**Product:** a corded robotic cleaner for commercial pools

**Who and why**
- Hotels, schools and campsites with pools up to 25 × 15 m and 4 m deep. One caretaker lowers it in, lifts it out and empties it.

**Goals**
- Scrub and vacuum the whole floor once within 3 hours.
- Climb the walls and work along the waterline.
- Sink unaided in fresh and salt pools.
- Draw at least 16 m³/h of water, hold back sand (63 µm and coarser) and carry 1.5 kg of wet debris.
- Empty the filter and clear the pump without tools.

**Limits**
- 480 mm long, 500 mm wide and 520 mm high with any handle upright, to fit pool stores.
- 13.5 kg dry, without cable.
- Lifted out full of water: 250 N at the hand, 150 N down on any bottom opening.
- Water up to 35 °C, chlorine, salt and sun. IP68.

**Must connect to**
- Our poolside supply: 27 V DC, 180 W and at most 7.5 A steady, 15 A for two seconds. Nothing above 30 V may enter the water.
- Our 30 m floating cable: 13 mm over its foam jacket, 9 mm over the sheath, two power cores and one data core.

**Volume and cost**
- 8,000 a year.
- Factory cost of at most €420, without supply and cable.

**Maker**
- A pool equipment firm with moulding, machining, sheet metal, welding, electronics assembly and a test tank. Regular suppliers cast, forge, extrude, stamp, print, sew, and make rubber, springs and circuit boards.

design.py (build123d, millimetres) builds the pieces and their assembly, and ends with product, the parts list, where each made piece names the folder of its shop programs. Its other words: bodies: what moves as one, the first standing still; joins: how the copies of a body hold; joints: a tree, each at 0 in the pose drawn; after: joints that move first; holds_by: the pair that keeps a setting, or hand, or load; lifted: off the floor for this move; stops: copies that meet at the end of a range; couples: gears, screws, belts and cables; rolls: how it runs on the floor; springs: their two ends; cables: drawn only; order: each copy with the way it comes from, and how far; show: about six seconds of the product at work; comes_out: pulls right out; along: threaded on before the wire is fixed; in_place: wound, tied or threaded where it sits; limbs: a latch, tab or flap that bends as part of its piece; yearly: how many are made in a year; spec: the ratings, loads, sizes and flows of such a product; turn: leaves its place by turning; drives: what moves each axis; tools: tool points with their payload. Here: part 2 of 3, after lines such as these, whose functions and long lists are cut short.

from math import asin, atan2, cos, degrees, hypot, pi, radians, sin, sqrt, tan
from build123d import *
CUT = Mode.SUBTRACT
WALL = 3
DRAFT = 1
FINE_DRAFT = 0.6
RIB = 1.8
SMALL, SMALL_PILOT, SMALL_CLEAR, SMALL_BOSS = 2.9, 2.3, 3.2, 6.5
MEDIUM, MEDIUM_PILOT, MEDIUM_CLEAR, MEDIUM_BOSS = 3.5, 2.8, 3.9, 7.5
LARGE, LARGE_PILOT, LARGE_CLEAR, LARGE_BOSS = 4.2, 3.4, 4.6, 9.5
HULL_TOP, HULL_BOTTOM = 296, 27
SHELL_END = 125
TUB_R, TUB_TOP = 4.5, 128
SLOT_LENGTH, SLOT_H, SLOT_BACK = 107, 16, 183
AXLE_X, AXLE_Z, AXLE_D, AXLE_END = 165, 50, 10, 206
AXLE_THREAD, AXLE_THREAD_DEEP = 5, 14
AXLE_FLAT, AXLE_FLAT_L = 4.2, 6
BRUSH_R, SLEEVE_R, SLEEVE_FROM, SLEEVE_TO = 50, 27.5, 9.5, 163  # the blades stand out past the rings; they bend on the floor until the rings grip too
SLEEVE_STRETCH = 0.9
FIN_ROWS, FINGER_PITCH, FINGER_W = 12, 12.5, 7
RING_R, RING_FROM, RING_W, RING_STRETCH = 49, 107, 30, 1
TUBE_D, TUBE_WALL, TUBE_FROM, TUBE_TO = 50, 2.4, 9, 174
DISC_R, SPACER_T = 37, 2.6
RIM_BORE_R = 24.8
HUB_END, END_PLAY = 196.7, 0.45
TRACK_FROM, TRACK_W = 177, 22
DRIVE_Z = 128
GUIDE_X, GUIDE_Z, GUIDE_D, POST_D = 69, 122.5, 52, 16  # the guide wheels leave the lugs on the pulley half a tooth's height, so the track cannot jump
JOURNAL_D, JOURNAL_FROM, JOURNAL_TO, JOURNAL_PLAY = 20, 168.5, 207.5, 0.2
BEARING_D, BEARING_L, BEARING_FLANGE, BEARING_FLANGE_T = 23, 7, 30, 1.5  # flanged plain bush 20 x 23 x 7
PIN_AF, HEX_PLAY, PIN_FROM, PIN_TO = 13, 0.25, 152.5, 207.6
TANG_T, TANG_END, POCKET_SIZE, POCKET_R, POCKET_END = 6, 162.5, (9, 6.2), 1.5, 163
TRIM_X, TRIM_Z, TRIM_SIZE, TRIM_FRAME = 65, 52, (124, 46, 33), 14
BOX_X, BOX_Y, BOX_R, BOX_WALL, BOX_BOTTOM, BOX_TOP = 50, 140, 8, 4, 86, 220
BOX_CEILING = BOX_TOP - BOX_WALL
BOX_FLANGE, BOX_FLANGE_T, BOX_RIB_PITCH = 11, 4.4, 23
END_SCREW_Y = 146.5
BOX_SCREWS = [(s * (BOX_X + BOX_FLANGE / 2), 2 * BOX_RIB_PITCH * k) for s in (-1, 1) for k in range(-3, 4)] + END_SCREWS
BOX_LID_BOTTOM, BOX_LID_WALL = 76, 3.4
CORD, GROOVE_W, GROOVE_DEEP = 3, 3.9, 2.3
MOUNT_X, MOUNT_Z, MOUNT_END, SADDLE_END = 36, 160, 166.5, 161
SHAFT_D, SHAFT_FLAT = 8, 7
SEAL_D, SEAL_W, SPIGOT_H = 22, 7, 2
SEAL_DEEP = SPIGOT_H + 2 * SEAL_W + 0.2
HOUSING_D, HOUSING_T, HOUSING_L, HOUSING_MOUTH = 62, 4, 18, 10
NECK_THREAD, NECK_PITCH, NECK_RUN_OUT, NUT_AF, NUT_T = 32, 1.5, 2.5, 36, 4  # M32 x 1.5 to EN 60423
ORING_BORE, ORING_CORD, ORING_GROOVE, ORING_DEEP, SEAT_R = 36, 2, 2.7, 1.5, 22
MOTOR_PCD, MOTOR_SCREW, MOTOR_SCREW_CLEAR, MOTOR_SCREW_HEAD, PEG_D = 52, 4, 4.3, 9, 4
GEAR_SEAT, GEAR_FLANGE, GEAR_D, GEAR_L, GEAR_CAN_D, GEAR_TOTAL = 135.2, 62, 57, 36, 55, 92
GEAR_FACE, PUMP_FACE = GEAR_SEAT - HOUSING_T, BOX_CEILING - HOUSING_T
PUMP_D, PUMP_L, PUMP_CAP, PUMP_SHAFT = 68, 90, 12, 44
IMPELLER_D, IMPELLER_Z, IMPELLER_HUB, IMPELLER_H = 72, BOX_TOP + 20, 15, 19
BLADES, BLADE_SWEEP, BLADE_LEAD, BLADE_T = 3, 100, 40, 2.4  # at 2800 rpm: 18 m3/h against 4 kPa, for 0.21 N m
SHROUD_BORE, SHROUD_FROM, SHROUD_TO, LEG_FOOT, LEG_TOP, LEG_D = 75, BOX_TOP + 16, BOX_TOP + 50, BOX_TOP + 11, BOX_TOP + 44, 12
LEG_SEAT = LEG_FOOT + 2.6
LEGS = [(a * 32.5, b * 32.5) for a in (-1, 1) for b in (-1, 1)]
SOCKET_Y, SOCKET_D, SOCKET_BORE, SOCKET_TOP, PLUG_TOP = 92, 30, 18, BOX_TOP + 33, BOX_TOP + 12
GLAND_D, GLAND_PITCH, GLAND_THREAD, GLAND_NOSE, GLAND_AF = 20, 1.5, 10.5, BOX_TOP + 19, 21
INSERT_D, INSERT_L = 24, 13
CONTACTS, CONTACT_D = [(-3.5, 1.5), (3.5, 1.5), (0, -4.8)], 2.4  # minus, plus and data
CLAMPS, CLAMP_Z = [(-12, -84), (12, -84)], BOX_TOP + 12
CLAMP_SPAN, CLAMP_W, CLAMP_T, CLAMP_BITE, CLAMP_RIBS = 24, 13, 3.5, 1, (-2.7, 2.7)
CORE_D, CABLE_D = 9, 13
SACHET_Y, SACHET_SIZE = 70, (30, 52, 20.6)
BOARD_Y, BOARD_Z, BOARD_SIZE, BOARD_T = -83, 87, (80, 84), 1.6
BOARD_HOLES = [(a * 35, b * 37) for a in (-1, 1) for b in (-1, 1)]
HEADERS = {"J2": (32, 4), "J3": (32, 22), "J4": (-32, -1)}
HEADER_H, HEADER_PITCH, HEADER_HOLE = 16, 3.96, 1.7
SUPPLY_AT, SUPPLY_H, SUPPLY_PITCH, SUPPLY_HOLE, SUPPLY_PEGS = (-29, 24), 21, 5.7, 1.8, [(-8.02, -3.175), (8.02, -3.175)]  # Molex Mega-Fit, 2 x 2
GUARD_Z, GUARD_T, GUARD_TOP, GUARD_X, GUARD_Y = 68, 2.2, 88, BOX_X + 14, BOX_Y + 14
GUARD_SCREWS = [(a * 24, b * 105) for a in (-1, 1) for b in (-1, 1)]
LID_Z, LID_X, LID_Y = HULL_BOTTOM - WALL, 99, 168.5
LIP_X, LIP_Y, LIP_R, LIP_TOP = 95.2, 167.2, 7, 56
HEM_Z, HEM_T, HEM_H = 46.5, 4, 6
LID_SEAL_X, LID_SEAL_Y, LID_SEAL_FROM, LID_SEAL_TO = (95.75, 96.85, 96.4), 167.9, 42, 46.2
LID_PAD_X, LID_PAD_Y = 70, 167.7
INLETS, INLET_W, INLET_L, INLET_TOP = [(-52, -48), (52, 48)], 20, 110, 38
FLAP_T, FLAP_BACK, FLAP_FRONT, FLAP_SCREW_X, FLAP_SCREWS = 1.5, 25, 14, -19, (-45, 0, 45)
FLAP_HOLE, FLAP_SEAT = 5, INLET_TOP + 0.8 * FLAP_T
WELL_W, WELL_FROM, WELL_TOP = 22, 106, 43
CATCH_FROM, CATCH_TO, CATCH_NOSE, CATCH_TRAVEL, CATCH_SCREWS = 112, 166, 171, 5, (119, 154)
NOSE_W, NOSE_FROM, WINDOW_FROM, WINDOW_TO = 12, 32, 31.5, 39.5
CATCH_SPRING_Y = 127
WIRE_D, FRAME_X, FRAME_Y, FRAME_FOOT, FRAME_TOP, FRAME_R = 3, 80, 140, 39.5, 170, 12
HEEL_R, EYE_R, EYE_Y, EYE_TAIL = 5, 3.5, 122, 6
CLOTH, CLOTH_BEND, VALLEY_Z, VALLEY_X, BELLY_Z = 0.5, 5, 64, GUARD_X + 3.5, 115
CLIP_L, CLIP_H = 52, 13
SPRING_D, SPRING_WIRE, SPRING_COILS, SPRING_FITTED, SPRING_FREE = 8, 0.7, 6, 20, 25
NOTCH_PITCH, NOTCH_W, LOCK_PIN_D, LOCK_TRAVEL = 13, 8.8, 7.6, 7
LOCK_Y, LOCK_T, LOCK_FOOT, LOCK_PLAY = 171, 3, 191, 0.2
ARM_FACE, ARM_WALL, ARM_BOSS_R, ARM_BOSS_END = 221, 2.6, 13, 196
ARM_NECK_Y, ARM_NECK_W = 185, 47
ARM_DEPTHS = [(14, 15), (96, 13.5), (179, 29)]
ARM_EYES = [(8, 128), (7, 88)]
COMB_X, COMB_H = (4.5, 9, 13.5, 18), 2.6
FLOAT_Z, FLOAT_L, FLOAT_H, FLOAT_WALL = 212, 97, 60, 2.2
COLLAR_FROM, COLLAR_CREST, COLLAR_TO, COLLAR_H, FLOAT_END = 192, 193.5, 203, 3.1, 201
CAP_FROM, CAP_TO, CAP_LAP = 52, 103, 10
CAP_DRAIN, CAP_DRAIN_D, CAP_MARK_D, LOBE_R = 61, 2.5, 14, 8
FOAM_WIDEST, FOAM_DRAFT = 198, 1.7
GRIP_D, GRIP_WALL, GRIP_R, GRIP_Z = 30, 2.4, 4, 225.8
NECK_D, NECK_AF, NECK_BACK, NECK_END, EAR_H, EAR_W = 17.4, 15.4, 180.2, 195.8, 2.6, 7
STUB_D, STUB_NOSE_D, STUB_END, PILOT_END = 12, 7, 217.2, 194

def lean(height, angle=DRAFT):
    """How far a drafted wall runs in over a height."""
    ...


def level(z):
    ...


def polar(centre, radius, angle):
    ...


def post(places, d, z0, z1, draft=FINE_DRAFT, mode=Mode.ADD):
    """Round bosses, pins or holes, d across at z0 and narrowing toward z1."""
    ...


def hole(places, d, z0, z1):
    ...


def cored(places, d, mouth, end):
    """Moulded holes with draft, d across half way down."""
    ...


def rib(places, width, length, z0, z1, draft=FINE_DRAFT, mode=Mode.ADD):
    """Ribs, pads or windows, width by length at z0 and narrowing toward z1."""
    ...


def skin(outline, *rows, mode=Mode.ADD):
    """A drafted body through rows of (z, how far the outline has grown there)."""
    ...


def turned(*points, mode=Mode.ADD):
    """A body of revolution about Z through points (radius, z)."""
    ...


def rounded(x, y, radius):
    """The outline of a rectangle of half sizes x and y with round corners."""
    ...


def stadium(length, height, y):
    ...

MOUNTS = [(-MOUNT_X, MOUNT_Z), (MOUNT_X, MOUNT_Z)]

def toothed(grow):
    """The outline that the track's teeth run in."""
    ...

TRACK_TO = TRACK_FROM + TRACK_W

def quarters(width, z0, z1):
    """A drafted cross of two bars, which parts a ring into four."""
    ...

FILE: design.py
def make_brush_sleeve():
    inner, outer = (SLEEVE_FROM + 0.5, RING_FROM - 0.5), (RING_FROM + RING_W + 0.5, SLEEVE_TO - 0.5)
    root, segment = SLEEVE_R - 1, (inner[1] - inner[0]) / 4
    with BuildPart() as blades:  # one row of wide blades, slit into flaps
        for z0, z1 in ((SPACER_T / 2 + END_PLAY, inner[1]), outer):  # the inner blades reach on over the bush, almost to the spacer's arm
            with BuildSketch(Plane((root, 0, (z0 + z1) / 2), (0, 1, 0), (1, 0, 0))):
                Rectangle(2.4, z1 - z0)
            with BuildSketch(Plane((BRUSH_R, 0, (z0 + z1) / 2), (0, 1, 0), (1, 0, 0))):
                Rectangle(1.2, z1 - z0 - 0.8)
            loft(ruled=True)
        hole([(0, 0)], 2 * (DISC_R + 1), 0, inner[0])  # room for the bush
        with BuildSketch(Plane.XZ):
            with Locations(*[(BRUSH_R, inner[0] + k * segment) for k in (1, 2, 3)]):
                Polygon((1, -0.9), (1, 0.9), (-14, 0.55), (-14, -0.55), align=None)
        extrude(amount=2, both=True, mode=CUT)
    with BuildPart() as finger:  # between the blades stand rows of narrow fingers
        with BuildSketch(Plane.YZ.offset(root)):
            Rectangle(FINGER_W - 0.5, 2.8)
        with BuildSketch(Plane.YZ.offset(BRUSH_R - 0.5)):
            Rectangle(FINGER_W - 1.3, 1.8)
        loft(ruled=True)
    stations = [inner[0] + 4.5 + k * FINGER_PITCH for k in range(8)] + [outer[0] + 6 + k * FINGER_PITCH for k in range(2)]
    with BuildPart() as sleeve:
        post([(0, 0)], 2 * SLEEVE_R, SLEEVE_FROM, SLEEVE_TO, 0)
        waist, mouth = TUBE_D / 2 - SLEEVE_STRETCH, TUBE_D / 2 - SLEEVE_STRETCH + lean((SLEEVE_TO - SLEEVE_FROM) / 2, FINE_DRAFT)  # it is stretched onto the tube
        turned((0, SLEEVE_FROM), (mouth, SLEEVE_FROM), (waist, (SLEEVE_FROM + SLEEVE_TO) / 2), (mouth, SLEEVE_TO), (0, SLEEVE_TO), mode=CUT)
        with PolarLocations(0, FIN_ROWS):
            add(blades.part)
        with Locations(*[Location((0, 0, z), 360 * (k + 0.5) / FIN_ROWS) for k in range(FIN_ROWS) for z in stations]):
            add(finger.part)
    return sleeve.part


def make_climbing_ring():  # open-cell PVA foam, which soaks full and grips tiles
    with BuildPart() as ring:
        post([(0, 0)], 2 * RING_R, RING_FROM, RING_FROM + RING_W, 0)
        hole([(0, 0)], 2 * (SLEEVE_R - RING_STRETCH), RING_FROM, RING_FROM + RING_W)
    return ring.part


def make_axle():
    with BuildPart() as axle:
        Cylinder(AXLE_D / 2, 2 * AXLE_END)
        chamfer(axle.edges().filter_by(GeomType.CIRCLE), 0.8)
        for s in (-1, 1):
            thread, drilled = AXLE_END - AXLE_THREAD_DEEP, AXLE_END - AXLE_THREAD_DEEP - 4
            turned(*[(r, s * z) for r, z in ((0, AXLE_END), (AXLE_THREAD / 2, AXLE_END), (AXLE_THREAD / 2, thread), (2.1, thread), (2.1, drilled), (0, drilled - 0.8))], mode=CUT)
            rib([(0, AXLE_FLAT + 1)], AXLE_D, 2, s * (AXLE_END - AXLE_FLAT_L), s * AXLE_END, 0, CUT)
    return axle.part


def hexagon(grow):
    with BuildSketch() as sketch:
        RegularPolygon(PIN_AF / 2 + grow, 6, major_radius=False)
    return sketch.sketch


def make_drive_pulley():  # its hexagon is narrowest under the track, so that the pin can lean in it
    start, end, web, waist = TRACK_FROM - 1, TRACK_TO + 1, TRACK_FROM + 2, TRACK_FROM + TRACK_W / 2
    journal = JOURNAL_D - JOURNAL_PLAY
    with BuildPart() as pulley:
        skin(toothed, (start, 0), (end, -lean(end - start, FINE_DRAFT)))
        post([(0, 0)], 2 * RIM_BORE_R, end, web, FINE_DRAFT, CUT)
        post([(0, 0)], JOURNAL_D + 1.2, start + 1, end)
        post([(0, 0)], journal, start, JOURNAL_FROM)
        post([(0, 0)], journal, end, JOURNAL_TO)
        chamfer(pulley.edges().group_by(Axis.Z)[0] + pulley.edges().group_by(Axis.Z)[-1], 0.8)
        with BuildSketch(level(web - 1)):
            Rectangle(2 * RIM_BORE_R + 1, 2.2)
        spoke = extrude(amount=end - web + 1, taper=FINE_DRAFT, mode=Mode.PRIVATE)
        add([spoke.rotate(Axis.Z, a) for a in (0, 60, 120)])
        skin(hexagon, *[(z, HEX_PLAY / 2 + lean(abs(z - waist), FINE_DRAFT)) for z in (JOURNAL_FROM, waist, JOURNAL_TO)], mode=CUT)
    return pulley.part


def make_pulley_bush():  # the flange's face lies on z = 0
    bore, outside = JOURNAL_D / 2, BEARING_D / 2
    with BuildPart() as bush:
        turned((bore + 0.5, 0), (BEARING_FLANGE / 2, 0), (BEARING_FLANGE / 2, BEARING_FLANGE_T), (outside, BEARING_FLANGE_T), (outside, BEARING_L - 0.8),
               (outside - 0.4, BEARING_L), (bore, BEARING_L), (bore, 0.5))
    return bush.part


def make_drive_pin():  # it floats on the shaft's flats and in the pulley, and so passes torque but none of the track's pull
    end_r, bevel = PIN_AF / 2 - 0.25, 2
    with BuildPart() as pin:
        extrude(level(PIN_FROM) * hexagon(0), amount=PIN_TO - PIN_FROM)
        turned((0, PIN_FROM), (end_r, PIN_FROM), (end_r + bevel, PIN_FROM + bevel), (end_r + bevel, PIN_TO - bevel), (end_r, PIN_TO), (0, PIN_TO), mode=Mode.INTERSECT)
        with BuildSketch(level(PIN_FROM)):
            RectangleRounded(*POCKET_SIZE, POCKET_R)
        extrude(amount=POCKET_END - PIN_FROM, mode=CUT)
    return pin.part


def make_guide_wheel():
    start, end, r, bore = TRACK_FROM - 1, TRACK_TO + 1, GUIDE_D / 2, POST_D / 2 + 0.1
    mid, run = (start + end) / 2, lean((end - start) / 2, FINE_DRAFT)
    half = [(bore + run, end), (bore + 2.4, end), (bore + 2.6, mid + 1.3), (r - 2.6, mid + 1.3), (r - 2.4, end), (r - run, end)]
    with BuildPart() as wheel:
        turned((bore, mid), *half, (r, mid), *[(x, 2 * mid - z) for x, z in half[::-1]])
    return wheel.part


def make_trim_block():  # closed-cell foam; its frame is deeper than the gap behind it
    with BuildPart() as block:
        Box(*TRIM_SIZE)
    return block.part


# ---------------------------------------------------------------- motor unit

box_outline = rounded(BOX_X, BOX_Y, BOX_R)
BOX_RUN = lean(BOX_TOP - BOX_BOTTOM, FINE_DRAFT)
MOTOR_SCREWS = [polar((0, 0), MOTOR_PCD / 2, 45 + 90 * k) for k in range(4)]
PEG = (MOTOR_PCD / 2, 0)
CLAMP_SCREWS = [(x, y + s * CLAMP_SPAN / 2) for x, y in CLAMPS for s in (-1, 1)]
BOARD_SCREWS = [(x, BOARD_Y + y) for x, y in BOARD_HOLES]
END_PLANES = [Plane((0, 0, DRIVE_Z), (s, 0, 0), (0, -s, 0)) for s in (1, -1)]


def make_motor_box():
    with BuildPart() as end:  # on each end: two mounts, and inside a seat without draft for the seal housing's O-ring
        mounts = [(x, z - DRIVE_Z) for x, z in MOUNTS]
        post(mounts, LARGE_BOSS, BOX_Y - 2, MOUNT_END - 0.8)
        post(mounts, LARGE_BOSS - 0.6, MOUNT_END - 0.8, MOUNT_END, 30)
        rib(mounts, 2.4, 18, BOX_Y - 2, SADDLE_END - 2)
        cored(mounts, LARGE_PILOT - 0.1, MOUNT_END + 0.5, BOX_Y - 0.5)
        with BuildSketch(level(GEAR_SEAT)):
            with Locations((0, SEAT_R)):
                SlotCenterToCenter(2 * SEAT_R, 2 * SEAT_R, rotation=90)
        extrude(amount=2)
    with BuildPart() as bore:  # the housing's neck passes through, and its nut lies in a spot face
        post([(0, 0)], NECK_THREAD + 0.4, GEAR_SEAT + BOX_WALL + 1, GEAR_SEAT - 1)
        post([(0, 0)], 2 * SEAT_R, GEAR_SEAT + BOX_WALL, BOX_Y + 1, 0)
    with BuildPart() as coring:  # four pockets from inside thin the foot of the cable socket
        mid, low, high = (SOCKET_D + SOCKET_BORE) / 4, BOX_CEILING - 1, SOCKET_TOP - INSERT_L - 4
        turned((mid - 1, low), (mid + 1, low), (mid + 0.75, high), (mid - 0.75, high))
        add(quarters(3, high + 1, low - 1), mode=CUT)
    with BuildPart() as box:
        skin(box_outline, (BOX_BOTTOM, 0), (BOX_TOP, -BOX_RUN))
        fillet(box.edges().group_by(Axis.Z)[-1], 3)
        skin(box_outline, (BOX_BOTTOM, BOX_FLANGE), (BOX_BOTTOM + WALL, BOX_FLANGE - 0.04), (BOX_BOTTOM + BOX_FLANGE_T, -1))
        rib([(0, k * BOX_RIB_PITCH) for k in range(-5, 6)], 2 * (BOX_X + BOX_FLANGE - 1), 4, BOX_BOTTOM + 1, BOX_TOP - 8)  # against 0.5 bar of water
        rib([(0, 0)], MEDIUM_BOSS + 0.7, 2 * END_SCREW_Y, BOX_BOTTOM + 1, BOX_BOTTOM + 15.2)  # webs to the end bosses, cored from below
        rib([(0, s * (BOX_Y + 1.6)) for s in (-1, 1)], 4.6, 2.8, BOX_BOTTOM - 1, BOX_BOTTOM + 13, FINE_DRAFT, CUT)
        post(BOX_SCREWS, MEDIUM_BOSS + 0.5, BOX_BOTTOM + 1, BOX_BOTTOM + 15)
        skin(box_outline, (BOX_BOTTOM - 1, -BOX_WALL), (BOX_CEILING, -BOX_WALL - BOX_RUN), mode=CUT)
        cored(BOX_SCREWS, MEDIUM_PILOT, BOX_BOTTOM - 1, BOX_BOTTOM + 13)
        keys = [(a * (GEAR_FLANGE / 2 + 1.6), b * GEAR_FACE) for a in (-1, 1) for b in (-1, 1)]  # ribs beside each gearhead, and a peg at the pump, take their torque
        rib(keys, 4.2, 2 * HOUSING_T + 5, BOX_CEILING + 1, DRIVE_Z + 10)
        post([PEG], PEG_D - 0.2, BOX_CEILING + 1, PUMP_FACE + 1)
        for plane in END_PLANES:
            add(plane * end.part)
            add(plane * bore.part, mode=CUT)
        # Top: hole for the pump's seal housing, feet of the shroud, cable socket and clamps
        post([(0, 0)], NECK_THREAD + 0.4, BOX_TOP + 1, BOX_CEILING - 1, FINE_DRAFT, CUT)
        post(LEGS, MEDIUM_BOSS + 0.5, BOX_TOP - 1, LEG_FOOT)
        cored(LEGS, MEDIUM_PILOT, LEG_FOOT + 1, BOX_TOP - 1)
        post([(0, SOCKET_Y)], SOCKET_D, BOX_TOP - 1, SOCKET_TOP)
        post([(0, SOCKET_Y)], SOCKET_BORE + 0.4, SOCKET_TOP + 1, BOX_TOP, FINE_DRAFT, CUT)
        post([(0, SOCKET_Y)], INSERT_D - 0.05, SOCKET_TOP, SOCKET_TOP - INSERT_L, FINE_DRAFT, CUT)
        post([polar((0, SOCKET_Y), 8.8, a) for a in (90, 210, 330)], 4, BOX_TOP - 1, PLUG_TOP - 1)  # keys of the three-cornered plug
        add(Pos(0, SOCKET_Y) * coring.part, mode=CUT)
        add(contact_pins(), mode=CUT)
        post(CLAMP_SCREWS, MEDIUM_BOSS + 0.5, BOX_TOP - 1, CLAMP_Z)
        rib([(x + k, y) for x, y in CLAMPS for k in CLAMP_RIBS], 2.4, CLAMP_SPAN - 4, BOX_TOP - 1, CLAMP_Z - CORE_D / 2 + CLAMP_BITE)  # four ribs bite into the cable's sheath
        cored(CLAMP_SCREWS, MEDIUM_PILOT, CLAMP_Z + 1, BOX_TOP - 0.5)
    return box.part


def make_seal_housing():  # it carries a motor on its dry side, holds the shaft's seals, and leads the motor's heat through the wall into the water
    bore, neck, rim = SEAL_D / 2, NECK_THREAD / 2, HOUSING_D / 2
    head = (MOTOR_SCREW_HEAD - MOTOR_SCREW_CLEAR) / 2
    with BuildPart() as housing:
        turned((bore + 0.5, 0), (rim, 0), (rim, HOUSING_T), (neck, HOUSING_T), (neck, HOUSING_L - 1), (neck - 1, HOUSING_L),
               (HOUSING_MOUTH / 2, HOUSING_L), (HOUSING_MOUTH / 2, SEAL_DEEP), (bore, SEAL_DEEP), (bore, 1.4))
        with BuildSketch(level(HOUSING_T)):
            Circle((ORING_BORE + ORING_CORD + ORING_GROOVE) / 2)
            Circle((ORING_BORE + ORING_CORD - ORING_GROOVE) / 2, mode=CUT)
        extrude(amount=-ORING_DEEP, mode=CUT)
        hole([*MOTOR_SCREWS, PEG], MOTOR_SCREW_CLEAR, 0, HOUSING_T)
        post(MOTOR_SCREWS, MOTOR_SCREW_HEAD + 0.2, HOUSING_T, HOUSING_T - head - 0.1, 45, CUT)
    return housing.part


def make_housing_ring():
    with BuildPart() as ring:
        Torus((ORING_BORE + ORING_CORD) / 2, ORING_CORD / 2)
    return ring.part


def make_housing_nut():
    with BuildPart() as nut:
        with BuildSketch():
            RegularPolygon(NUT_AF / 2, 6, major_radius=False)
            Circle(NECK_THREAD / 2, mode=CUT)
        extrude(amount=NUT_T)
    return nut.part


def make_box_lid():
    under, floor = BOX_BOTTOM - BOX_FLANGE_T, BOX_LID_BOTTOM + BOX_LID_WALL
    with BuildPart() as lid:
        skin(box_outline, (BOX_BOTTOM, BOX_FLANGE), (under, BOX_FLANGE - 0.06))
        skin(box_outline, (under + 1, -BOX_WALL), (BOX_LID_BOTTOM, -BOX_WALL - 0.3))
        skin(box_outline, (BOX_BOTTOM - 1, -BOX_WALL - 0.2), (BOX_BOTTOM + 3, -BOX_WALL - 0.5))  # pilot in the box's mouth
        skin(box_outline, (BOX_BOTTOM + 4, -BOX_WALL - 3), (floor, -BOX_WALL - 3.3), mode=CUT)
        with BuildSketch(level(BOX_BOTTOM)):
            add(box_outline(-BOX_WALL / 2 + GROOVE_W / 2))
            add(box_outline(-BOX_WALL / 2 - GROOVE_W / 2), mode=CUT)
        extrude(amount=-GROOVE_DEEP, mode=CUT)
        hole(BOX_SCREWS, MEDIUM_CLEAR, under - 1, BOX_BOTTOM + 1)
        post(GUARD_SCREWS, SMALL_BOSS + 0.5, BOX_LID_BOTTOM + 1, GUARD_Z + GUARD_T)
        post(GUARD_SCREWS, SMALL_BOSS, floor - 1, floor + 1)
        cored(GUARD_SCREWS, SMALL_PILOT, GUARD_Z, floor - 1)
        post(BOARD_SCREWS, SMALL_BOSS, floor - 1, BOARD_Z)  # the board comes out with the lid
        cored(BOARD_SCREWS, SMALL_PILOT, BOARD_Z + 1, floor - 1)
        rib([(0, SACHET_Y)], SACHET_SIZE[0] + 4.2, SACHET_SIZE[1] + 4.2, floor - 1, floor + 12)  # pocket for the desiccant, under a motor
        rib([(0, SACHET_Y)], SACHET_SIZE[0] + 0.4, SACHET_SIZE[1] + 0.4, floor + 13, floor, FINE_DRAFT, CUT)
    return lid.part


def make_box_gasket():
    with BuildPart() as gasket:
        path = (level(BOX_BOTTOM - GROOVE_DEEP / 2) * box_outline(-BOX_WALL / 2)).wire()
        with BuildSketch(Plane(path @ 0, z_dir=path % 0)):
            Circle(CORD / 2)
        sweep(path=path)
    return gasket.part


def make_guard():
    outline = rounded(GUARD_X, GUARD_Y, BOX_R + BOX_FLANGE + 2)
    windows = [(12 * i, 15 * j) for i in range(-4, 5) for j in range(-9, 10)]
    with BuildPart() as guard:
        skin(outline, (GUARD_Z, -0.4), (GUARD_TOP, 0))
        skin(outline, (GUARD_Z + GUARD_T, -0.4 - GUARD_T), (GUARD_TOP + 1, -GUARD_T), mode=CUT)
        with BuildSketch(level(GUARD_Z - 1)):
            with Locations(*[at for at in windows if at not in GUARD_SCREWS]):
                Rectangle(8.5, 11.5)
            with Locations(*GUARD_SCREWS):
                Circle(SMALL_CLEAR / 2)
        extrude(amount=GUARD_T + 2, mode=CUT)
    return guard.part


def make_gearhead():  # the face lies on z = 0, the shaft points to +z
    with BuildPart() as head:
        with BuildSketch():
            RectangleRounded(GEAR_FLANGE, GEAR_FLANGE, 7)
        extrude(amount=-9)
        post([(0, 0)], GEAR_D, -9, -GEAR_L, 0)
        post([(0, 0)], SEAL_D - 0.1, 0, SPIGOT_H, 0)
        hole(MOTOR_SCREWS, MOTOR_SCREW, -9, 0)
        hole([(0, 0)], SHAFT_D + 0.2, -12, SPIGOT_H)
    return head.part


def make_drive_motor():
    with BuildPart() as motor:
        post([(0, 0)], GEAR_CAN_D, -GEAR_L, -GEAR_TOTAL, 0)
        fillet(motor.edges().group_by(Axis.Z)[0], 3)
        post([(0, 0)], 18, -GEAR_TOTAL, -GEAR_TOTAL - 2, 0)
        rib([(-4, GEAR_CAN_D / 2 + 1), (4, GEAR_CAN_D / 2 + 1)], 3, 4, -GEAR_TOTAL + 6, -GEAR_TOTAL + 10, 0)  # terminals
    return motor.part


def make_drive_shaft():
    with BuildPart() as shaft:
        post([(0, 0)], SHAFT_D, -12, TANG_END - GEAR_FACE, 0)
        chamfer(shaft.edges().group_by(Axis.Z)[-1], 0.7)
        rib([(0, s * (TANG_T + SHAFT_D) / 2) for s in (-1, 1)], 2 * SHAFT_D, SHAFT_D, PIN_FROM - GEAR_FACE - 0.3, TANG_END, 0, CUT)
    return shaft.part


def make_pump_motor():  # the face lies on z = 0, the shaft points to +z
    with BuildPart() as motor:
        post([(0, 0)], PUMP_D, 0, -PUMP_L, 0)
        chamfer(motor.edges().filter_by(GeomType.CIRCLE), 1)
        post([(0, 0)], PUMP_D - 4, -PUMP_L, -PUMP_L - PUMP_CAP + 4, 0)
        post([(0, 0)], 24, -PUMP_L, -PUMP_L - PUMP_CAP, 0)
        rib([(-29, 0), (29, 0)], 22, 11, -PUMP_L - 1, -PUMP_L - PUMP_CAP + 1, 0)  # brush holders with the terminals
        post([(0, 0)], SEAL_D - 0.1, 0, SPIGOT_H, 0)
        hole(MOTOR_SCREWS, MOTOR_SCREW, -9, 0)
        hole([(0, 0)], SHAFT_D + 0.2, -12, SPIGOT_H)
    return motor.part


def make_pump_shaft():
    with BuildPart() as shaft:
        post([(0, 0)], SHAFT_D, -12, PUMP_SHAFT, 0)
        chamfer(shaft.edges().group_by(Axis.Z)[-1], 0.7)
        rib([(SHAFT_FLAT, 0)], SHAFT_D, 2 * SHAFT_D, IMPELLER_Z - PUMP_FACE - 0.5, PUMP_SHAFT + 1, 0, CUT)
        hole([(0, 0)], 4, PUMP_SHAFT - 10, PUMP_SHAFT)
    return shaft.part


def make_shaft_seal():  # rotary shaft seal 8 x 22 x 7; its open side faces the water at +z, and is packed with grease
    r, h, w = SHAFT_D / 2, (SEAL_D - SHAFT_D) / 2, SEAL_W
    ring = [(0.93, 0), (1, 0.1), (1, 0.9), (0.93, 1), (0.76, 1), (0.72, 0.95), (0.72, 0.28)]
    lip = [(0.3, 0.28), (0.25, 0.42), (0.3, 0.56), (0.3, 0.76), (0.36, 0.8), (0.36, 0.88), (0.3, 0.95), (0.23, 0.95), (0, 0.72), (0.205, 0.28), (0.22, 0)]
    with BuildPart() as seal:
        turned(*[(r + a * h, b * w) for a, b in ring], *[(r + a * w, b * w) for a, b in lip])
    return seal.part


def blade_section(angle, inner, outer, below, above):
    """A radial strip of the blade's helix, from so far below to so far above its underside."""
    z = IMPELLER_Z + 1.5 + BLADE_LEAD * angle / 360
    with BuildSketch(Plane.XZ.rotated((0, 0, angle))) as strip:
        Polygon((inner, z - below), (outer, z - below), (outer, z + above), (inner, z + above), align=None)
    return strip.sketch


def blade_shadows():
    """The room under the blades, which the mould's lower half fills."""
    angles = [BLADE_SWEEP * k / 8 for k in range(9)]
    with BuildPart() as ramp:
        loft([blade_section(a, IMPELLER_HUB / 2 - 2, IMPELLER_D / 2 + 4, 3 + BLADE_LEAD * a / 360, BLADE_T / 2) for a in angles])
    return [ramp.part.rotate(Axis.Z, 360 * k / BLADES) for k in range(BLADES)]


def make_impeller():
    top, shaft_end = IMPELLER_Z + IMPELLER_H, PUMP_FACE + PUMP_SHAFT
    with BuildPart() as blade:
        loft([blade_section(BLADE_SWEEP * k / 8, IMPELLER_HUB / 2 - 1.5, IMPELLER_D / 2 + 2, 0, BLADE_T) for k in range(9)])
        with BuildSketch(level(IMPELLER_Z)):  # the leading edge is swept back, so that leaves slide off
            with BuildLine():
                ThreePointArc((3, 0.5), polar((0, 0), 26, 14), polar((0, 0), IMPELLER_D / 2, 45))
                CenterArc((0, 0), IMPELLER_D / 2, 45, BLADE_SWEEP - 47)
                Polyline(polar((0, 0), IMPELLER_D / 2, BLADE_SWEEP - 2), polar((0, 0), 3, BLADE_SWEEP - 2), (3, 0.5))
            make_face()
        extrude(amount=IMPELLER_H, mode=Mode.INTERSECT)
    with BuildPart() as impeller:
        post([(0, 0)], IMPELLER_HUB + 0.5, IMPELLER_Z, top)  # the hub's draft turns round at each blade
        add(blade_shadows(), mode=CUT)
        post([(0, 0)], IMPELLER_HUB, top, IMPELLER_Z)
        with PolarLocations(0, BLADES):
            add(blade.part)
        with BuildSketch(level(IMPELLER_Z)):
            Circle(SHAFT_D / 2 + 0.2)
            with Locations((SHAFT_FLAT + 0.2, 0)):
                Rectangle(SHAFT_D, SHAFT_D, mode=CUT)
        extrude(amount=shaft_end - IMPELLER_Z, taper=FINE_DRAFT, mode=CUT)
        hole([(0, 0)], 4.4, shaft_end - 1, top + 1)
    return impeller.part


def make_shroud():
    bore, run = SHROUD_BORE / 2, lean(SHROUD_TO - SHROUD_FROM, FINE_DRAFT)
    with BuildPart() as shroud:
        post([(0, 0)], SHROUD_BORE + 6, SHROUD_FROM, SHROUD_TO)
        post(LEGS, LEG_D, SHROUD_FROM, LEG_TOP)
        post(LEGS, LEG_D, SHROUD_FROM, LEG_FOOT - 2)
        turned((0, SHROUD_FROM - 0.01), (bore + 1.5, SHROUD_FROM - 0.01), (bore + run, SHROUD_FROM + 3), (bore, SHROUD_TO), (0, SHROUD_TO), mode=CUT)
        post([polar((0, 0), bore + 1.9, 90 * k + a) for k in range(4) for a in (-27, -9, 9, 27)], 2.1, SHROUD_FROM + 1, BOX_TOP + 3)  # finger guard
        post(LEGS, 8, LEG_TOP + 1, LEG_SEAT, FINE_DRAFT, CUT)
        hole(LEGS, MEDIUM_BOSS + 0.7, LEG_FOOT - 3, LEG_FOOT)
        hole(LEGS, MEDIUM_CLEAR, LEG_FOOT - 1, LEG_FOOT + 4)
    return shroud.part


def make_contact_pin():  # its collar is buried in the box's top
    r = CONTACT_D / 2
    with BuildPart() as pin:
        turned((0, -5), (r, -5), (r, 1.4), (2, 1.4), (2, 2.6), (r, 2.6), (r, 11), (0.6, 12), (0, 12))
    return pin.part


def contact_pins():
    return [Pos(x, SOCKET_Y + y, BOX_CEILING) * make_contact_pin() for x, y in CONTACTS]


def make_gland_insert():  # M20 x 1.5 to EN 60423; the knurl, which melts its own seat, is left off
    with BuildPart() as insert:
        post([(0, 0)], INSERT_D, SOCKET_TOP, SOCKET_TOP - INSERT_L)
        hole([(0, 0)], GLAND_D, SOCKET_TOP - INSERT_L, SOCKET_TOP)
    return insert.part


def make_cable_plug():
    with BuildPart() as plug:
        post([(0, 0)], SOCKET_BORE - 0.6, BOX_TOP, PLUG_TOP, 0)
        with BuildSketch(level(BOX_TOP)):
            RegularPolygon(6.6, 3, major_radius=False, rotation=-90)
        extrude(amount=PLUG_TOP - BOX_TOP - 0.5, mode=Mode.INTERSECT)
        post([(0, 0)], SOCKET_BORE - 0.6, PLUG_TOP - 0.8, PLUG_TOP, 0)
        hole(CONTACTS, CONTACT_D, BOX_TOP, BOX_TOP + 9)
    return plug.part


def make_plug_seal():
    with BuildPart() as seal:
        turned((CORE_D / 2, PLUG_TOP), (SOCKET_BORE / 2 - 0.3, PLUG_TOP), (SOCKET_BORE / 2 + 0.5, PLUG_TOP + 1), (SOCKET_BORE / 2 + 0.6, GLAND_NOSE),
               (SOCKET_BORE / 2 - 1, GLAND_NOSE + 1.2), (CORE_D / 2, GLAND_NOSE + 1.2))
    return seal.part


def make_gland_screw():  # the pressure screw of an M20 x 1.5 cable gland
    head, start = SOCKET_TOP + 1, SOCKET_TOP - GLAND_THREAD
    with BuildPart() as screw:
        with BuildSketch(level(head)):
            RegularPolygon(GLAND_AF / 2, 6, major_radius=False)
        extrude(amount=6)
        post([(0, 0)], GLAND_D, start, head, 0)
        post([(0, 0)], SOCKET_BORE - 0.4, GLAND_NOSE, start, 0)
        hole([(0, 0)], CORE_D + 1.5, GLAND_NOSE, head + 6)
    return screw.part

def make_cable_clamp():
    with BuildPart() as clamp:
        with BuildSketch(Plane.XZ):
            Circle(CORE_D / 2 + CLAMP_T)
            Rectangle(2 * CLAMP_SPAN, CLAMP_T, align=(Align.CENTER, Align.MIN))
            Circle(CORE_D / 2, mode=CUT)
            Rectangle(2 * CLAMP_SPAN, CORE_D, align=(Align.CENTER, Align.MAX), mode=CUT)
        extrude(amount=CLAMP_W, both=True)
        skin(stadium(CLAMP_SPAN + CLAMP_W, CLAMP_W, 0), (0, 0), (CORE_D, -0.2), mode=Mode.INTERSECT)
        hole([(-CLAMP_SPAN / 2, 0), (CLAMP_SPAN / 2, 0)], MEDIUM_CLEAR, -1, CLAMP_T + 1)
    return clamp.part


def make_control_board():
    with BuildPart() as board:
        with BuildSketch():
            RectangleRounded(*BOARD_SIZE, 3)
            with Locations(*BOARD_HOLES):
                Circle(SMALL_CLEAR / 2, mode=CUT)
            with Locations(*HEADERS.values()), GridLocations(HEADER_PITCH, 0, 2, 1):
                Circle(HEADER_HOLE / 2, mode=CUT)
            with Locations(SUPPLY_AT):
                with GridLocations(SUPPLY_PITCH, SUPPLY_PITCH, 2, 2):
                    Circle(SUPPLY_HOLE / 2, mode=CUT)
                with Locations(*SUPPLY_PEGS):
                    Circle(1.5, mode=CUT)
        extrude(amount=BOARD_T)
    return board.part


def make_lead_connector():  # JST VH, two poles at 3.96: the header with its keyed plug in it
    with BuildPart() as connector:
        rib([(0, 0)], 7.9, 8.5, 0, 3.2, 0)
        rib([(0, -0.5)], 7.9, 7, 3.2, HEADER_H, 0)
        rib([(0, 3.8)], 4, 1.6, 6, HEADER_H - 1, 0)
    return connector.part


def make_supply_connector():  # Molex Mega-Fit, four poles at 5.7: the header with its keyed plug in it
    with BuildPart() as connector:
        rib([(0, 0)], 12.4, 12.4, 0, SUPPLY_H, 0)
        rib([(0, SUPPLY_PEGS[0][1])], 19.2, 4, 0, 4, 0)
        rib([(0, -7.2)], 4, 2, 9, SUPPLY_H - 1, 0)
    return connector.part


def make_desiccant():
    with BuildPart() as sachet:
        Box(*SACHET_SIZE)
        fillet(sachet.edges(), 4)
    return sachet.part


# ---------------------------------------------------------------- bottom lid and filter

INLET_PLACES = [Location((x, y, 0), 180 * (x < 0)) for x, y in INLETS]
FRAME_EYES = [(a * (FRAME_X - EYE_R), b * EYE_Y) for a in (-1, 1) for b in (-1, 1)]
lip_outline, hem_outline = rounded(LIP_X, LIP_Y, LIP_R), rounded(LIP_X, LIP_Y, 0.5)
CATCH_FLOOR = LID_Z + 2.4


def make_bottom_lid():
    seat = FRAME_FOOT - WIRE_D / 2
    wells = [(0, s * (WELL_FROM + LID_Y + 2) / 2) for s in (-1, 1)]
    studs = [(x + FLAP_SCREW_X * (1 if x > 0 else -1), y + k) for x, y in INLETS for k in FLAP_SCREWS]
    with BuildPart() as lid:
        skin(rounded(LID_X, LID_Y, TUB_R), (LID_Z, -0.05), (HULL_BOTTOM, 0))
        skin(lip_outline, (HULL_BOTTOM, -HEM_T), (LIP_TOP, -HEM_T))
        skin(lip_outline, (LID_SEAL_FROM, 1.1 - HEM_T), (WELL_TOP - 0.1, 1.1 - HEM_T))  # a ledge keeps the seal up when the lid is pushed in
        # The bag's hem hooks under this bead. The hull stands too close behind it to let it out, and the bag's own pull presses it up against the bead.
        bead = HEM_Z + HEM_H
        loft([level(bead) * hem_outline(0), level(bead + 1) * hem_outline(-0.02), level(LIP_TOP) * rounded(LIP_X - HEM_T + 0.5, LIP_Y - HEM_T + 0.5, 0.5)(0)], ruled=True)
        with BuildSketch(*[Plane.YZ.offset(s * LID_PAD_X) for s in (-1, 1)]):  # pads that centre the lid between the side panels
            half = [(LID_PAD_Y, HULL_BOTTOM - 1), (LID_PAD_Y - 0.1, HULL_BOTTOM + 5), (LIP_Y - HEM_T - 0.5, HEM_Z - 3)]
            Polygon(*half, *[(-y, z) for y, z in half[::-1]], align=None)
        extrude(amount=1.2, both=True)
        skin(lip_outline, (LIP_TOP + 1, -2.1 - HEM_T), (HULL_BOTTOM, -2.5 - HEM_T), mode=CUT)
        rib([(0, y) for y in (-100, 0, 100)], 2 * (LIP_X - HEM_T - 1), RIB, HULL_BOTTOM - 1, HULL_BOTTOM + 7)
        # Inlets, each with a collar on which its flap lies
        rib(INLETS, INLET_W + 5.4, INLET_L + 5.4, HULL_BOTTOM - 1, INLET_TOP)
        rib(INLETS, INLET_W + 0.4, INLET_L + 0.4, LID_Z - 1, INLET_TOP + 1, FINE_DRAFT, CUT)
        post(studs, SMALL_BOSS, HULL_BOTTOM - 1, INLET_TOP)
        post(studs, FLAP_HOLE - 0.2, INLET_TOP - 1, FLAP_SEAT)  # the washers seat on these collars and squeeze the flap by a fifth
        cored(studs, SMALL_PILOT, FLAP_SEAT + 1, HULL_BOTTOM)
        post(FRAME_EYES, LARGE_BOSS, HULL_BOTTOM - 1, seat)  # seats of the frames' eyes and heels
        rib([(a * FRAME_X, b * (FRAME_Y - HEEL_R - 2)) for a in (-1, 1) for b in (-1, 1)], 10, 2.2, HULL_BOTTOM - 1, seat)
        cored(FRAME_EYES, MEDIUM_PILOT, seat + 1, HULL_BOTTOM)
        # A well for each latch, with a screw boss near each of its ends, and the seat and the keeper of its spring
        rib([(0, s * (WELL_FROM + LIP_Y - HEM_T - 3) / 2) for s in (-1, 1)], WELL_W + 5, LIP_Y - HEM_T - WELL_FROM + 2, HULL_BOTTOM - 1, WELL_TOP + 2.5)
        rib(wells, WELL_W, LID_Y + 2 - WELL_FROM, LID_Z - 1, WELL_TOP, FINE_DRAFT, CUT)
        screws = [(0, s * y) for s in (-1, 1) for y in CATCH_SCREWS]
        post(screws, MEDIUM_BOSS, WELL_TOP + 1, LID_Z - 0.2)
        cored(screws, MEDIUM_PILOT, LID_Z - 1, WELL_TOP + 0.5)
        rib([(0, s * (CATCH_SPRING_Y - 1.1)) for s in (-1, 1)], SPRING_D, 2.4, WELL_TOP + 1, CATCH_FLOOR + 0.6)
        rib([(0, s * (CATCH_SPRING_Y + 6)) for s in (-1, 1)], RIB, 14, WELL_TOP + 1, CATCH_FLOOR + SPRING_D + 1)
    return lid.part


def seal_outline(grow):
    """The edge of the lid's seal, which follows the hull's wall."""
    middle, joint, end = [x + grow for x in LID_SEAL_X]
    y = LID_SEAL_Y + grow
    quarter = [(middle, 0), (joint, SHELL_END), (end, y - 1), (end - 1, y)]
    half = [(a, -b) for a, b in quarter[:0:-1]] + quarter
    with BuildSketch() as sketch:
        Polygon(*half, *[(-a, b) for a, b in half[::-1]], align=None)
    return sketch.sketch


def make_lid_seal():  # its lip points down, so that the pump's suction presses it against the hull
    with BuildPart() as seal:
        skin(seal_outline, (LID_SEAL_FROM, 0), (LID_SEAL_FROM + 1, 0), (LID_SEAL_TO, -2.5))
        skin(seal_outline, (LID_SEAL_FROM - 1, -1), (LID_SEAL_FROM + 1, -1), (LID_SEAL_TO - 1.2, -3), mode=CUT)
        skin(lip_outline, (WELL_TOP, 1.3 - HEM_T), (LID_SEAL_TO, 1.3 - HEM_T))  # the foot, stretched round the lid
        skin(lip_outline, (LID_SEAL_FROM - 1, -HEM_T - 0.3), (LID_SEAL_TO + 1, -HEM_T - 0.3), mode=CUT)
    return seal.part


def make_lid_latch():
    top, length, wall = WELL_TOP - 0.3, CATCH_TO - CATCH_FROM, 2.3
    spring_end = CATCH_SPRING_Y + SPRING_FITTED
    with BuildPart() as latch:
        rib([(0, CATCH_FROM + length / 2)], WELL_W - 1, length, LID_Z, top)
        with BuildSketch(Plane.YZ):  # the nose; its ramp starts 2 mm inside the panel's edge, so that the lid can be pushed shut
            Polygon((CATCH_TO - 1, NOSE_FROM), (CATCH_NOSE, NOSE_FROM), (CATCH_NOSE, NOSE_FROM + 0.7), (CATCH_TO - 0.2, top), (CATCH_TO - 1, top), align=None)
        extrude(amount=NOSE_W / 2, both=True)
        rib([(s * NOSE_W / 5, CATCH_NOSE - 2) for s in (-1, 1)], NOSE_W / 5, 2 * (CATCH_NOSE - CATCH_TO - 2), top + 1, NOSE_FROM + 3, FINE_DRAFT, CUT)
        for start, end in ((CATCH_FROM + wall, spring_end + 0.2), (spring_end + wall, CATCH_TO - wall)):
            rib([(0, (start + end) / 2)], WELL_W - 5.4, end - start, top + 1, CATCH_FLOOR, FINE_DRAFT, CUT)
        rib([(s * (SPRING_D / 2 + 1.3), spring_end - 8) for s in (-1, 1)], 1.6, 17, CATCH_FLOOR - 1, CATCH_FLOOR + SPRING_D)
        with BuildSketch(level(LID_Z - 1)):
            with Locations(*[(0, y + CATCH_TRAVEL / 2) for y in CATCH_SCREWS]):
                SlotCenterToCenter(CATCH_TRAVEL, MEDIUM_BOSS - 0.1, rotation=90)
        extrude(amount=CATCH_FLOOR - LID_Z + 1, mode=CUT)
        rib([(0, spring_end - 1 - 4 * k) for k in range(4)], WELL_W - 6, 1.6, LID_Z + 0.5, LID_Z - 1.5, 10)  # finger grip
    return latch.part


def make_inlet_flap():
    with BuildPart() as flap:
        with BuildSketch():
            with Locations(((FLAP_FRONT - FLAP_BACK) / 2, 0)):
                RectangleRounded(FLAP_BACK + FLAP_FRONT, INLET_L + 8, 3)
            with Locations(*[(FLAP_SCREW_X, y) for y in FLAP_SCREWS]):
                Circle(FLAP_HOLE / 2, mode=CUT)
        extrude(amount=FLAP_T)
    return flap.part


def make_bag_frame():
    with BuildPart() as frame:
        with BuildLine() as path:  # a hoop, whose feet are bent inward and end in open eyes
            Line((0, FRAME_R - FRAME_Y, FRAME_TOP), (0, FRAME_Y - FRAME_R, FRAME_TOP))
            for s in (-1, 1):
                heel, eye = (0, s * (FRAME_Y - HEEL_R), FRAME_FOOT), (-2 * EYE_R, s * EYE_Y, FRAME_FOOT)
                shoulder = TangentArc((0, s * (FRAME_Y - FRAME_R), FRAME_TOP), (0, s * FRAME_Y, FRAME_TOP - FRAME_R), tangent=(0, s, 0))
                leg = Line(shoulder @ 1, (0, s * FRAME_Y, FRAME_FOOT + HEEL_R))
                TangentArc(leg @ 1, heel, tangent=(0, 0, -1))
                foot = Line(heel, (0, s * EYE_Y, FRAME_FOOT))
                ThreePointArc(foot @ 1, (-EYE_R, s * (EYE_Y - EYE_R), FRAME_FOOT), eye)
                Line(eye, (-2 * EYE_R, s * (EYE_Y + EYE_TAIL), FRAME_FOOT))
        wire = path.wire()
        with BuildSketch(Plane(wire @ 0, z_dir=wire % 0)):
            Circle(WIRE_D / 2)
        sweep(path=wire)
    return frame.part


def bag_line():
    """The right half of the bag's inner face as the pump fills it: the valley under the motor unit, a pocket over the frame, and down to the hem."""
    r, neck = WIRE_D / 2, FRAME_TOP - CLIP_H
    with BuildLine() as half:
        FilletPolyline((0, VALLEY_Z), (VALLEY_X, VALLEY_Z), (VALLEY_X, BELLY_Z), (FRAME_X - r, neck), (FRAME_X - r, FRAME_TOP), radius=CLOTH_BEND)
        ThreePointArc((FRAME_X - r, FRAME_TOP), (FRAME_X, FRAME_TOP + r), (FRAME_X + r, FRAME_TOP))
        FilletPolyline((FRAME_X + r, FRAME_TOP), (FRAME_X + r, neck), (LIP_X, BELLY_Z), (LIP_X, HEM_Z), radius=CLOTH_BEND)
    return half.wire()


def bag_section():
    with BuildSketch() as sketch:
        with BuildLine():
            add(bag_line())
            mirror(about=Plane.YZ)
            Line((-LIP_X, HEM_Z), (LIP_X, HEM_Z))
        make_face()
    return sketch.sketch


def make_filter_bag():  # one folded panel, 0.2 m2 of 50 micron polyester felt
    with BuildPart() as bag:
        with BuildSketch(Plane.XZ):
            add(bag_section())
            offset(amount=CLOTH)
            add(bag_section(), mode=CUT)
            Rectangle(4 * LIP_X, 2 * HEM_Z, mode=CUT)
        extrude(amount=LIP_Y + CLOTH, both=True)
    return bag.part


def make_bag_gusset():  # it closes one end of the bag; the two are overlocked edge to edge
    with BuildPart() as gusset:
        extrude(bag_section(), amount=CLOTH, dir=(0, 0, 1))
    return gusset.part


def make_bag_elastic():  # sewn into the bag's edge, and stretched over the lid's lip
    with BuildPart() as elastic:
        skin(hem_outline, (HEM_Z, 0), (HEM_Z + HEM_H, 0))
        skin(lip_outline, (HEM_Z, -HEM_T - 0.3), (HEM_Z + HEM_H, -HEM_T - 0.3), mode=CUT)
    return elastic.part


def make_bag_clip():
    grip, pinch = WIRE_D / 2 + CLOTH - 0.15, 0.1  # it squeezes the felt onto the wire, and its jaws close in under it
    with BuildPart() as clip:
        with BuildSketch(Plane.XZ):
            with BuildLine():
                for r, mouth in ((grip, grip - pinch), (grip + 1.6, grip + 1.6 - pinch)):
                    ThreePointArc((-r, 0), (0, r), (r, 0))
                    for s in (-1, 1):
                        Line((s * r, 0), (s * mouth, 4 - CLIP_H))
                for s in (-1, 1):
                    Line((s * (grip - pinch), 4 - CLIP_H), (s * (grip + 1.6 - pinch), 4 - CLIP_H))
            make_face()
        extrude(amount=CLIP_L / 2, both=True)
    return clip.part


def make_latch_spring():
    with BuildPart() as spring:
        post([(0, 0)], SPRING_D, 0, SPRING_FITTED, 0)
        hole([(0, 0)], SPRING_D - 2 * SPRING_WIRE, 0, SPRING_FITTED)
    return spring.part


# ---------------------------------------------------------------- handle

float_outline = stadium(FLOAT_L, FLOAT_H, FLOAT_Z)
FLOAT_RUN = lean(FLOAT_END - CAP_TO, FINE_DRAFT)
ARM_INSIDE = ARM_FACE - ARM_WALL


def float_section(grow):
    """A float's outline: two round lobes, and between them a channel in which the grip tube lies."""
    r, end, channel = FLOAT_H / 2, (FLOAT_L - FLOAT_H) / 2, GRIP_D / 2 + 0.2
    lobe_x = channel + LOBE_R
    crest = 90 - degrees(asin((lobe_x - end) / (r - LOBE_R)))
    lobe = polar((end, FLOAT_Z), r - LOBE_R, crest)
    with BuildSketch() as sketch:
        with BuildLine():
            for s in (-1, 1):
                flank = [(s * x, y) for x, y in (polar((end, FLOAT_Z), r + grow, a) for a in (-90, 0, crest))]
                top = [(s * x, y) for x, y in (polar(lobe, LOBE_R + grow, a) for a in (crest, 135, 180))]
                ThreePointArc(*flank)
                ThreePointArc(*top)
                Line(top[-1], (s * (channel - grow), GRIP_Z))
            ThreePointArc(*[polar((0, GRIP_Z), channel - grow, a) for a in (0, -90, -180)])
            Line((-end, FLOAT_Z - r - grow), (end, FLOAT_Z - r - grow))
        make_face()
    return sketch.sketch


def grip_section(grow):
    """The grip tube's outline: round under the fingers, and flat on top, flush with the floats."""
    r = GRIP_D / 2 + grow
    with BuildSketch() as sketch:
        with BuildLine():
            ThreePointArc(*[polar((0, GRIP_Z), r, a) for a in (0, -90, -180)])
            FilletPolyline((-r, GRIP_Z), (-r, GRIP_Z + r), (r, GRIP_Z + r), (r, GRIP_Z), radius=GRIP_R + grow)
        make_face()
    return sketch.sketch


def arm_stem(grow, top=ARM_NECK_Y + 6):
    r = ARM_BOSS_R + grow
    half = r + (ARM_NECK_W / 2 - ARM_BOSS_R) * top / ARM_NECK_Y
    flare = degrees(atan2(half - r, top))
    with BuildSketch() as sketch:
        with BuildLine():
            ends = [polar((0, 0), r, a) for a in (-flare, -90, flare - 180)]
            ThreePointArc(*ends)
            Polyline(ends[0], (half, top), (-half, top), ends[-1])
        make_face()
    return sketch.sketch


def arm_face(grow):
    """Head and stem of an arm in one outline."""
    with BuildSketch() as sketch:
        add(arm_stem(grow))
        add(float_outline(grow + 1.5))
        fillet([v for v in sketch.vertices() if ARM_NECK_Y - 8 < v.Y < ARM_NECK_Y + 4 and abs(v.X) > ARM_NECK_W / 2 - 2], 8 - grow)
    return sketch.sketch


def arm_boss():
    """The round boss at the arm's foot, which stands inward from the stem."""
    with BuildPart() as boss:
        post([(0, 0)], 2 * ARM_BOSS_R + 0.7, ARM_INSIDE + 1, ARM_BOSS_END)
    return boss.part


def arm_relief():
    """What is taken off the inner side of the stem, which is slim in the middle and deep under the head."""
    with BuildPart() as relief:
        with BuildSketch(Plane.YZ):
            with BuildLine():
                curve = [(y, ARM_FACE - deep) for y, deep in ARM_DEPTHS]
                ThreePointArc(*curve)
                Polyline(curve[0], (-2 * ARM_BOSS_R, curve[0][1]), (-2 * ARM_BOSS_R, COLLAR_FROM - 5), (curve[-1][0], COLLAR_FROM - 5), curve[-1])
            make_face()
        extrude(amount=FLOAT_L, both=True)
        add(arm_boss(), mode=CUT)
    return relief.part


def make_handle_arm():
    deep, run = COLLAR_FROM - 1, lean(ARM_FACE - COLLAR_FROM)
    with BuildPart() as ribs:  # a middle rib, and two with eyes that sweep out to the walls
        foot = ARM_BOSS_R - 2
        with BuildSketch(level(ARM_INSIDE + 1)):
            with Locations((0, (ARM_NECK_Y + foot) / 2)):
                Rectangle(RIB + 0.2, ARM_NECK_Y - foot)
        extrude(amount=deep - ARM_INSIDE, taper=FINE_DRAFT)
        (x1, y1), (x2, _) = ARM_EYES
        for s in (-1, 1):
            sections = []
            for z, half in ((ARM_INSIDE + 1, RIB / 2), (deep, RIB / 2 - lean(ARM_INSIDE + 1 - deep, FINE_DRAFT))):
                with BuildSketch(level(z), mode=Mode.PRIVATE) as side:
                    with BuildLine():
                        for t in (-half, half):
                            Line((s * (x2 - 2) + t, foot), (s * x1 + t, y1))
                            ThreePointArc((s * x1 + t, y1), (s * (x1 + 5.5) + t, y1 + 17), (s * (ARM_NECK_W / 2 - 2.8) + t, y1 + 31))
                        for x, y in ((x2 - 2, foot), (ARM_NECK_W / 2 - 2.8, y1 + 31)):
                            Line((s * x - half, y), (s * x + half, y))
                    make_face()
                sections.append(side.sketch)
            loft(sections, ruled=True)
        eyes = [(s * x, y) for x, y in ARM_EYES for s in (-1, 1)]
        post(eyes, 7.6, ARM_INSIDE + 1, deep)
        post(eyes, 4.6, deep - 1, ARM_INSIDE + 2, FINE_DRAFT, CUT)
        rib([(s * x, FLOAT_Z - FLOAT_H / 2 - ARM_WALL) for x in COMB_X for s in (-1, 1)], 1.5, 2 * COMB_H - 0.6, ARM_INSIDE + 1, COLLAR_FROM + 1)  # a comb under the head
    with BuildPart() as collar:  # the bead round the float
        skin(float_outline, (COLLAR_FROM, COLLAR_H - 1.1), (COLLAR_CREST, COLLAR_H), (COLLAR_TO - 4, COLLAR_H - 0.1), (COLLAR_TO - 1.5, COLLAR_H - 0.5), (COLLAR_TO + 0.5, 1.2))
    with BuildPart() as channel:
        skin(lambda g: arm_stem(g, FLOAT_Z - FLOAT_H / 2 + g), (deep, run - ARM_WALL), (ARM_INSIDE, -ARM_WALL))
        add(arm_boss(), mode=CUT)
    with BuildPart() as arm:
        skin(arm_face, (COLLAR_FROM, run), (ARM_FACE, 0))
        fillet(arm.edges().group_by(Axis.Z)[-1], 3)
        add(collar.part)
        add(channel.part, mode=CUT)
        add(ribs.part)
        add(arm_relief(), mode=CUT)
        post([(0, 0)], 2 * ARM_BOSS_R - 4, ARM_BOSS_END - 1, ARM_INSIDE, FINE_DRAFT, CUT)  # the boss is cored round the pivot's sleeve
        post([(0, 0)], STUB_D + 5, ARM_INSIDE + 1, ARM_BOSS_END)
        rib([(0, 0)], RIB, 2 * ARM_BOSS_R - 2, ARM_INSIDE + 1, ARM_BOSS_END)
        rib([(0, 0)], 2 * ARM_BOSS_R - 2, RIB, ARM_INSIDE + 1, ARM_BOSS_END)
        skin(float_outline, (deep, 0.2), (FLOAT_END, 0.05), mode=CUT)
        skin(float_outline, (FLOAT_END - 1, -0.8), (ARM_INSIDE, -1.1), mode=CUT)
        skin(grip_section, (ARM_INSIDE + 0.5, 2.2), (FLOAT_END, 2))  # socket of the grip tube
        skin(grip_section, (FLOAT_END - 1, 0.25), (ARM_INSIDE, 0.05), mode=CUT)
        post([(0, 0)], STUB_D + 0.5, deep, STUB_END - 2.8, FINE_DRAFT, CUT)
        post([(0, 0)], STUB_D + 2.4, ARM_BOSS_END, ARM_BOSS_END + 1.2, 45, CUT)
        hole([(0, 0)], STUB_NOSE_D + 0.3, ARM_BOSS_END, ARM_FACE)
        post([(0, 0)], 9.8, ARM_FACE + 1, STUB_END - 0.2, DRAFT, CUT)
    return arm.part


def make_float_housing():
    step = -FLOAT_RUN - FLOAT_WALL
    with BuildPart() as housing:
        skin(float_section, (FLOAT_END, 0), (CAP_TO, -FLOAT_RUN))
        fillet(housing.edges().group_by(Axis.Z)[0], 1.2)
        skin(float_section, (CAP_TO, step + 0.3), (CAP_TO - CAP_LAP, step + 0.15))  # spigot in the cap
        skin(float_section, (FLOAT_END + 1, -FLOAT_WALL), (CAP_TO + 5, step), (CAP_TO + 1.5, step - 1.6), (CAP_TO - CAP_LAP - 1, step - 1.75), mode=CUT)
    return housing.part


def make_float_cap():
    mouth, run = 0.4 - FLOAT_RUN, lean(CAP_TO - CAP_FROM, FINE_DRAFT)
    with BuildPart() as cap:
        skin(float_section, (CAP_TO, mouth), (CAP_FROM, mouth - run))
        fillet(cap.edges().group_by(Axis.Z)[0], 1.5)
        skin(float_section, (CAP_TO + 1, mouth - FLOAT_WALL), (CAP_FROM + FLOAT_WALL, mouth - run - FLOAT_WALL), mode=CUT)
        hole([(0, GRIP_Z - GRIP_D / 2 - 2)], CAP_MARK_D, CAP_FROM - 1, CAP_FROM + 0.3)  # the gate's dimple
        with Locations(Location((0, FLOAT_Z - FLOAT_H / 2, CAP_DRAIN), (90, 0, 0))):
            Cylinder(CAP_DRAIN_D / 2, 10, mode=CUT)
    return cap.part


def make_float_core():  # it is snug in the housing's mouth and in its spigot
    start, end, snug = CAP_FROM + FLOAT_WALL + 0.2, ARM_INSIDE - 0.2, -FLOAT_WALL - 0.25
    with BuildPart() as core:
        skin(float_section, *[(z, snug - lean(abs(z - FOAM_WIDEST), FOAM_DRAFT)) for z in (start, FOAM_WIDEST, end)])
    return core.part


def make_grip_tube():  # both ends are glued tight into the arms, so it stays dry and floats
    with BuildPart() as tube:
        with BuildSketch():
            add(grip_section(0))
            add(grip_section(-GRIP_WALL), mode=CUT)
        extrude(amount=ARM_INSIDE, both=True)
    return tube.part


def make_handle_slider():  # it floats in and out of its slot, so that the handle can stand askew; its flats keep it from turning with its screw
    pin, stub, pilot, clear, tip = LOCK_PIN_D / 2, STUB_D / 2, LARGE_PILOT / 2, LARGE_CLEAR / 2, LOCK_Y - 4
    with BuildPart() as neck:
        post([(0, 0)], NECK_D, NECK_BACK, NECK_END)
        rib([(0, 0)], 2 * NECK_D, NECK_AF + 0.1, NECK_BACK, NECK_END, FINE_DRAFT, Mode.INTERSECT)
        rib([(0, 0)], EAR_W, NECK_AF + 2 * EAR_H, NECK_BACK, SLOT_BACK - 0.2, 0)  # two ears behind the slot
        post([(0, 0)], NECK_AF - 3.4, NECK_BACK, NECK_END - 2.5, FINE_DRAFT, CUT)
    with BuildPart() as slider:  # the screw runs through the stub and the neck as a steel core
        add(neck.part)
        turned((0, tip), (pin - 0.6, tip), (pin - 0.1, tip + 0.5), (pin + 0.2, NECK_END), (stub + 0.9, NECK_END), (stub + 0.3, NECK_END + 0.3), (stub, NECK_END + 1),
               (stub - 0.2, STUB_END - 3.5), (stub - 0.6, STUB_END - 3), (STUB_NOSE_D / 2, STUB_END - 3), (STUB_NOSE_D / 2, STUB_END), (0, STUB_END))
        for size in ((2, NECK_AF - 2), (NECK_AF - 2, 2)):  # four ribs brace the pin
            rib([(0, 0)], *size, NECK_END - 2, NECK_BACK)
        turned((0, tip), (pilot + 0.2, tip), (pilot - 0.1, PILOT_END), (clear - 0.15, PILOT_END), (clear + 0.1, STUB_END), (0, STUB_END), mode=CUT)
    return slider.part
